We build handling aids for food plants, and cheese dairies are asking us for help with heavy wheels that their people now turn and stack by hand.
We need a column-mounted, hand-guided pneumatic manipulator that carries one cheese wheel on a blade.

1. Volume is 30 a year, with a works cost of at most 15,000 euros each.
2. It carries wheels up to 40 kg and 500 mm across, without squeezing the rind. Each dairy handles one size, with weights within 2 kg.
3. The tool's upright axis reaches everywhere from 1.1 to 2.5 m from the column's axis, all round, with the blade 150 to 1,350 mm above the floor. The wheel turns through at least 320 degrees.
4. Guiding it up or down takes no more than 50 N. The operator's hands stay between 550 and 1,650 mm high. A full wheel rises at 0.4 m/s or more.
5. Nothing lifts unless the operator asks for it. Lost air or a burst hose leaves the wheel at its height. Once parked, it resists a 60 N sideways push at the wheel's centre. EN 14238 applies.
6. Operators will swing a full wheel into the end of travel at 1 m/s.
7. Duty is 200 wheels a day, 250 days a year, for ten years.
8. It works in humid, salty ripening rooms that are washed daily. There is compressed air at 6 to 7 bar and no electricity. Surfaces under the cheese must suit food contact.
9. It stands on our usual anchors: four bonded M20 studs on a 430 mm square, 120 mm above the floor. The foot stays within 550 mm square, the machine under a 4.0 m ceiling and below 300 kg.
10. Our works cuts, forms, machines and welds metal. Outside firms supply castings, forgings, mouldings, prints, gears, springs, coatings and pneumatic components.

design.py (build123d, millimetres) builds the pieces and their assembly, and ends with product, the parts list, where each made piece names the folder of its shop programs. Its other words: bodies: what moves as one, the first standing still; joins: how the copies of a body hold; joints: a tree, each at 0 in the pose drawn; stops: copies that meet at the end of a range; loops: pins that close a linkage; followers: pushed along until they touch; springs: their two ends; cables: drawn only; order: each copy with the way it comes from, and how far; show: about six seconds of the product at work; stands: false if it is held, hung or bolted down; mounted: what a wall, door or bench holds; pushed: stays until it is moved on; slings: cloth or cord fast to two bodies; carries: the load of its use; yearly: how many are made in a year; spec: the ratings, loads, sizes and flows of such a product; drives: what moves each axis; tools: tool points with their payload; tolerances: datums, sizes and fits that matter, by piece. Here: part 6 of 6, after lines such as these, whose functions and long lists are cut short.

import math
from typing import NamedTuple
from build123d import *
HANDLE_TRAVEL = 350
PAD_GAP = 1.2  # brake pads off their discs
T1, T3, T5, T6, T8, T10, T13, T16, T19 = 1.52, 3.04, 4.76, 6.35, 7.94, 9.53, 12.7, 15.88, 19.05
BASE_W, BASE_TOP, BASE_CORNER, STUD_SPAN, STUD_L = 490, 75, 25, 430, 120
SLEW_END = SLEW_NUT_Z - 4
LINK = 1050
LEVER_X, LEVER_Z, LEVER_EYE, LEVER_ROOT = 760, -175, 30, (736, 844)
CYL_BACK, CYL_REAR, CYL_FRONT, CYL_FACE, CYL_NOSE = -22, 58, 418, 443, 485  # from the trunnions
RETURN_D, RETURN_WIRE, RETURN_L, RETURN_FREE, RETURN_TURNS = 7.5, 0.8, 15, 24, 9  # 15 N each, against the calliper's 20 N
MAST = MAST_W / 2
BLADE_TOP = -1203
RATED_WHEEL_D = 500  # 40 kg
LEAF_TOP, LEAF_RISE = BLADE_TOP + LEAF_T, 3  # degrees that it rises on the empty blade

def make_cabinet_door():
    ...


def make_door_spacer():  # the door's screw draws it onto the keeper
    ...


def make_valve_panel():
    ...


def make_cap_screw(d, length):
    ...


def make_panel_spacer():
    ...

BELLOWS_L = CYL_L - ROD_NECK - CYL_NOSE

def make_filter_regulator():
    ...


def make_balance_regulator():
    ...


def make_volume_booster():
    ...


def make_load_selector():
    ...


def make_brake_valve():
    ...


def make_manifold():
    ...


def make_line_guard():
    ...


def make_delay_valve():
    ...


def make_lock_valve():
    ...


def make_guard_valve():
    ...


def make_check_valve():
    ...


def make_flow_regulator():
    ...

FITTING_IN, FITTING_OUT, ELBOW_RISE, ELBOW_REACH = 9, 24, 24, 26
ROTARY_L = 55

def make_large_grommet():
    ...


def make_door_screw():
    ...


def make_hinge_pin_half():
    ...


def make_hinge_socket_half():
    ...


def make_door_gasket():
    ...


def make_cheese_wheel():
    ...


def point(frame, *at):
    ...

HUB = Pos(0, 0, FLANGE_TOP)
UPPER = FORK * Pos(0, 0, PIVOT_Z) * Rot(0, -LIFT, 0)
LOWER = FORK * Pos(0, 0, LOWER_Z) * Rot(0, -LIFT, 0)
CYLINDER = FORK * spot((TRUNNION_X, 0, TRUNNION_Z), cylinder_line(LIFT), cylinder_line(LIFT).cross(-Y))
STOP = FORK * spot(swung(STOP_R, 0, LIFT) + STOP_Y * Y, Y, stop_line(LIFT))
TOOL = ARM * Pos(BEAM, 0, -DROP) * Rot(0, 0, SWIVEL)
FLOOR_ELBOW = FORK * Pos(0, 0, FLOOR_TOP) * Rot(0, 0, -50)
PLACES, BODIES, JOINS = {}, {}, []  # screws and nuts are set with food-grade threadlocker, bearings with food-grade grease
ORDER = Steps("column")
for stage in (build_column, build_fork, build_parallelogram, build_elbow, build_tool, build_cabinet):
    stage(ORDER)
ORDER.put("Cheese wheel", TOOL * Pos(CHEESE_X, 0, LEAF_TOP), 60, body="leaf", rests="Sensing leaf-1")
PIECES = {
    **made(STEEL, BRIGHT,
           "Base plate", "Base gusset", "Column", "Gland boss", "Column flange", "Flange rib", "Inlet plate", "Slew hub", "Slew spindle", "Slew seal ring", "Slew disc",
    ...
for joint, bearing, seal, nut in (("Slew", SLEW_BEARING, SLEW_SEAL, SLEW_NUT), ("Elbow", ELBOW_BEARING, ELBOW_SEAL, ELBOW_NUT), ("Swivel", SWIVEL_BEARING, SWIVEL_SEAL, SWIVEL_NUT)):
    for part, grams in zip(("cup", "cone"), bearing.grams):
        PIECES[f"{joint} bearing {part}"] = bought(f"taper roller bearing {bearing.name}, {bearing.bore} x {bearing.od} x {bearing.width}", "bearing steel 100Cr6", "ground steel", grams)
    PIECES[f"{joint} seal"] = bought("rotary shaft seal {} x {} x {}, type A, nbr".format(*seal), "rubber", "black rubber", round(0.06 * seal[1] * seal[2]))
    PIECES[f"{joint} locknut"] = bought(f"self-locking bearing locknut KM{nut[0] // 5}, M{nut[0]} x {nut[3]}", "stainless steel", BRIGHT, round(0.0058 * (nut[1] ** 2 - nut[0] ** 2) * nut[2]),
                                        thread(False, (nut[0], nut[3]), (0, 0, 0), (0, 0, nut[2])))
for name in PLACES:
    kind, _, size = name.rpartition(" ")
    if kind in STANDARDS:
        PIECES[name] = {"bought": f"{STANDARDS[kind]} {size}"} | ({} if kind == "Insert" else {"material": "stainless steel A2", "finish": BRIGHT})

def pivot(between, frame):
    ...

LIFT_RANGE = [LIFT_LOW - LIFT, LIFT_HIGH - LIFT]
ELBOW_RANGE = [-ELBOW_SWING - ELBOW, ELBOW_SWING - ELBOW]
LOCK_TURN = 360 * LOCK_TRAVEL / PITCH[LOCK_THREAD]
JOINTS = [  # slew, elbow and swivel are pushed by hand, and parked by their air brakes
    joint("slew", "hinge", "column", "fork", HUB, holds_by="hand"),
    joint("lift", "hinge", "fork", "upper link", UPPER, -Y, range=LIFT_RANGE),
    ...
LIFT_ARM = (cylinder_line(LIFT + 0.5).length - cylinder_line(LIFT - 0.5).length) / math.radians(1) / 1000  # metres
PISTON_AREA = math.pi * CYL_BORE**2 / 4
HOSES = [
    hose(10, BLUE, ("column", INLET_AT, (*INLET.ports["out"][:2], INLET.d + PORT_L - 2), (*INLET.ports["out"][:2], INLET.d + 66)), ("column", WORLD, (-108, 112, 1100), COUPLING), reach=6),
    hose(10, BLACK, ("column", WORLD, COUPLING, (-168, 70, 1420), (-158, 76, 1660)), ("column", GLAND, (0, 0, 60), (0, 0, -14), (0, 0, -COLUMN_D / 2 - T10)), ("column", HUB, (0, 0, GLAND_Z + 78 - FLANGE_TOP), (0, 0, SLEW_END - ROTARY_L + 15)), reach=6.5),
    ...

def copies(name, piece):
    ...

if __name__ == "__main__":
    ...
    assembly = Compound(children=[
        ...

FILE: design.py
        *copies("Hinge pin half", make_hinge_pin_half()),  # Hinge pin half
        *copies("Panel spacer", make_panel_spacer()),  # Panel spacer
        PLACES["Valve panel"][0] * make_valve_panel(),  # Valve panel-1
        PLACES["Filter regulator"][0] * make_filter_regulator(),  # Filter regulator-1
        *copies("Cap screw M5x10", make_cap_screw(5, 10)),  # Cap screw M5x10
        *copies("Balance regulator", make_balance_regulator()),  # Balance regulator
        PLACES["Volume booster"][0] * make_volume_booster(),  # Volume booster-1
        PLACES["Load selector"][0] * make_load_selector(),  # Load selector-1
        PLACES["Brake valve"][0] * make_brake_valve(),  # Brake valve-1
        PLACES["Manifold"][0] * make_manifold(),  # Manifold-1
        PLACES["Line guard"][0] * make_line_guard(),  # Line guard-1
        PLACES["Delay valve"][0] * make_delay_valve(),  # Delay valve-1
        PLACES["Lock valve"][0] * make_lock_valve(),  # Lock valve-1
        PLACES["Guard valve"][0] * make_guard_valve(),  # Guard valve-1
        PLACES["Check valve"][0] * make_check_valve(),  # Check valve-1
        PLACES["Flow regulator"][0] * make_flow_regulator(),  # Flow regulator-1
        *copies("Cap screw M8x30", make_cap_screw(8, 30)),  # Cap screw M8x30
        *copies("Large grommet", make_large_grommet()),  # Large grommet
        PLACES["Cabinet door"][0] * make_cabinet_door(),  # Cabinet door-1
        *copies("Hinge socket half", make_hinge_socket_half()),  # Hinge socket half
        PLACES["Door spacer"][0] * make_door_spacer(),  # Door spacer-1
        PLACES["Door gasket"][0] * make_door_gasket(),  # Door gasket-1
        PLACES["Door screw"][0] * make_door_screw(),  # Door screw-1
        PLACES["Cheese wheel"][0] * make_cheese_wheel(),  # Cheese wheel-1
    ])

product = {
    "name": "Stainless column-mounted pneumatic manipulator for cheese wheels",
    "yearly": 30,
    "pieces": PIECES,
    "bodies": BODIES,
    "joins": JOINS,
    "joints": JOINTS,
    "loops": [
        pivot(["lower link", "head"], LOWER * Pos(LINK, 0, 0)),
        pivot(["piston", "upper link"], UPPER * Pos(LEVER_X, 0, LEVER_Z)),
        pivot(["stop rod", "upper link"], STOP),
    ],
    "followers": [
        {"joint": "stop ring", "between": ["Stop ring-1", "Stop peg-1"], "pushed": True},
        {"joint": "leaf plunger", "between": ["Plunger pin-1", "Sensing finger-1"], "toward": 1},
    ],
    "stops": [
        {"joint": "lift", "at": LIFT_RANGE[0], "between": ["Stop washer-1", "Stop block-1"]},
        {"joint": "lift", "at": LIFT_RANGE[1], "between": ["Stop washer-2", "Stop block-1"]},
        {"joint": "elbow", "at": ELBOW_RANGE[1], "between": ["Elbow disc-1", "Buffer cap-1"]},
        {"joint": "elbow", "at": ELBOW_RANGE[0], "between": ["Elbow disc-1", "Buffer cap-2"]},
        {"joint": "handle slide", "at": 0, "between": ["Slide carriage-1", "Stop bush-1"]},
        {"joint": "handle slide", "at": -HANDLE_TRAVEL, "between": ["Rail clamp-1", "Slide buffer-1"]},
        {"joint": "slew lock", "at": LOCK_TURN, "between": ["Lock handle-1", "Disc jaw-1"]},
        {"joint": "leaf", "at": LEAF_RISE, "between": ["Sensing finger-1", "Blade-1"]},
        {"joint": "slew float", "at": 0, "between": ["Calliper yoke-1", "Fork floor-1"]},
        {"joint": "slew float", "at": PAD_GAP, "between": ["Brake lining-2", "Slew disc-1"]},
        {"joint": "slew brake", "at": 2 * PAD_GAP, "between": ["Brake lining-1", "Slew disc-1"]},
        {"joint": "elbow float", "at": 0, "between": ["Calliper yoke-2", "Brake block-1"]},
        {"joint": "elbow float", "at": PAD_GAP, "between": ["Brake lining-4", "Elbow disc-1"]},
        {"joint": "elbow brake", "at": 2 * PAD_GAP, "between": ["Brake lining-3", "Elbow disc-1"]},
        {"joint": "swivel brake", "at": PAD_GAP, "between": ["Swivel lining-1", "Swivel disc-1"]},
    ],
    "drives": [  # rated at 6 bar, peak at 7 bar
        {"joint": "lift", "by": ["Lift cylinder-1", "Lift piston-1"], "rated": round(0.6 * PISTON_AREA * LIFT_ARM), "peak": round(0.7 * PISTON_AREA * LIFT_ARM), "speed": 25, "brake": True},
        {"joint": "slew brake", "by": ["Brake cylinder-1", "Brake piston-1"], "rated": 1800, "peak": 2110, "speed": 20},
        {"joint": "elbow brake", "by": ["Brake cylinder-2", "Brake piston-2"], "rated": 1800, "peak": 2110, "speed": 20},
        {"joint": "swivel brake", "by": ["Swivel brake cylinder-1", "Swivel brake piston-1"], "rated": 450, "peak": 530, "speed": 20},
    ],
    "tools": [{"on": "Blade-1", "at": list(point(TOOL, MAST + T5 + RATED_WHEEL_D / 2, 0, BLADE_TOP)), "payload_kg": 40}],
    "carries": [{"on": ["Blade-1"], "newtons": 400}],
    "springs": [
        # The bellows is a boot that folds between cylinder and rod eye; it balances nothing
        {"copy": "Rod bellows-1", "from": ["cylinder", list(point(CYLINDER, 0, 0, CYL_NOSE))], "to": ["piston", list(point(CYLINDER, 0, 0, CYL_NOSE + BELLOWS_L))]},
        *[{"copy": f"Return spring-{k}", "from": ["head", list(seat.position)], "to": ["elbow calliper", list(point(seat, 0, 0, RETURN_L))]} for k, seat in enumerate(PLACES["Return spring"], 1)],
    ],
    "slings": [["Cable chain-1", "tool", "handle"]],  # it rolls in a bend as the handle slides
    "cables": HOSES,
    "order": ORDER,
    "tolerances": {"together": [["Elbow disc", "Elbow spindle"]]},
    "stands": False,
    "mounted": [f"Threaded rod M20x{STUD_L}-{k}" for k in (1, 2, 3, 4)],  # the studs go on 170 mm into the slab, as bonded anchors
    "show": [
        {"move": {"lift": 18, "handle clamp": 360}, "seconds": 1},
        {"move": {"lift": 46, "elbow": -70, "slew": 35, "swivel": -40, "handle slide": -300}, "seconds": 2},
        {"move": {"lift": 30, "elbow": -135, "slew": 95, "swivel": -130}, "seconds": 1.5},
        {"move": {"lift": -12, "elbow": -30, "slew": 20, "swivel": 20, "handle slide": 0}, "seconds": 2},
        {"move": {"lift": 0, "elbow": 0, "slew": 0, "swivel": 0, "handle clamp": 0}, "seconds": 1},
    ],
    "spec": {
        "grams": 229000,
        "mates": [["Base plate-1", f"holes {STUD_SPAN}"]],
        "loads": [{"in": "Upper tube-1", "bar": 7}],
        "flows": [{"of": "air", "bar": 6, "in": list(point(HUB, 0, 0, SLEW_END - ROTARY_L + 2)), "out": list(point(FLOOR_ELBOW, ELBOW_REACH - 2, 0, ELBOW_RISE)), "bore": 8}],
    },
}
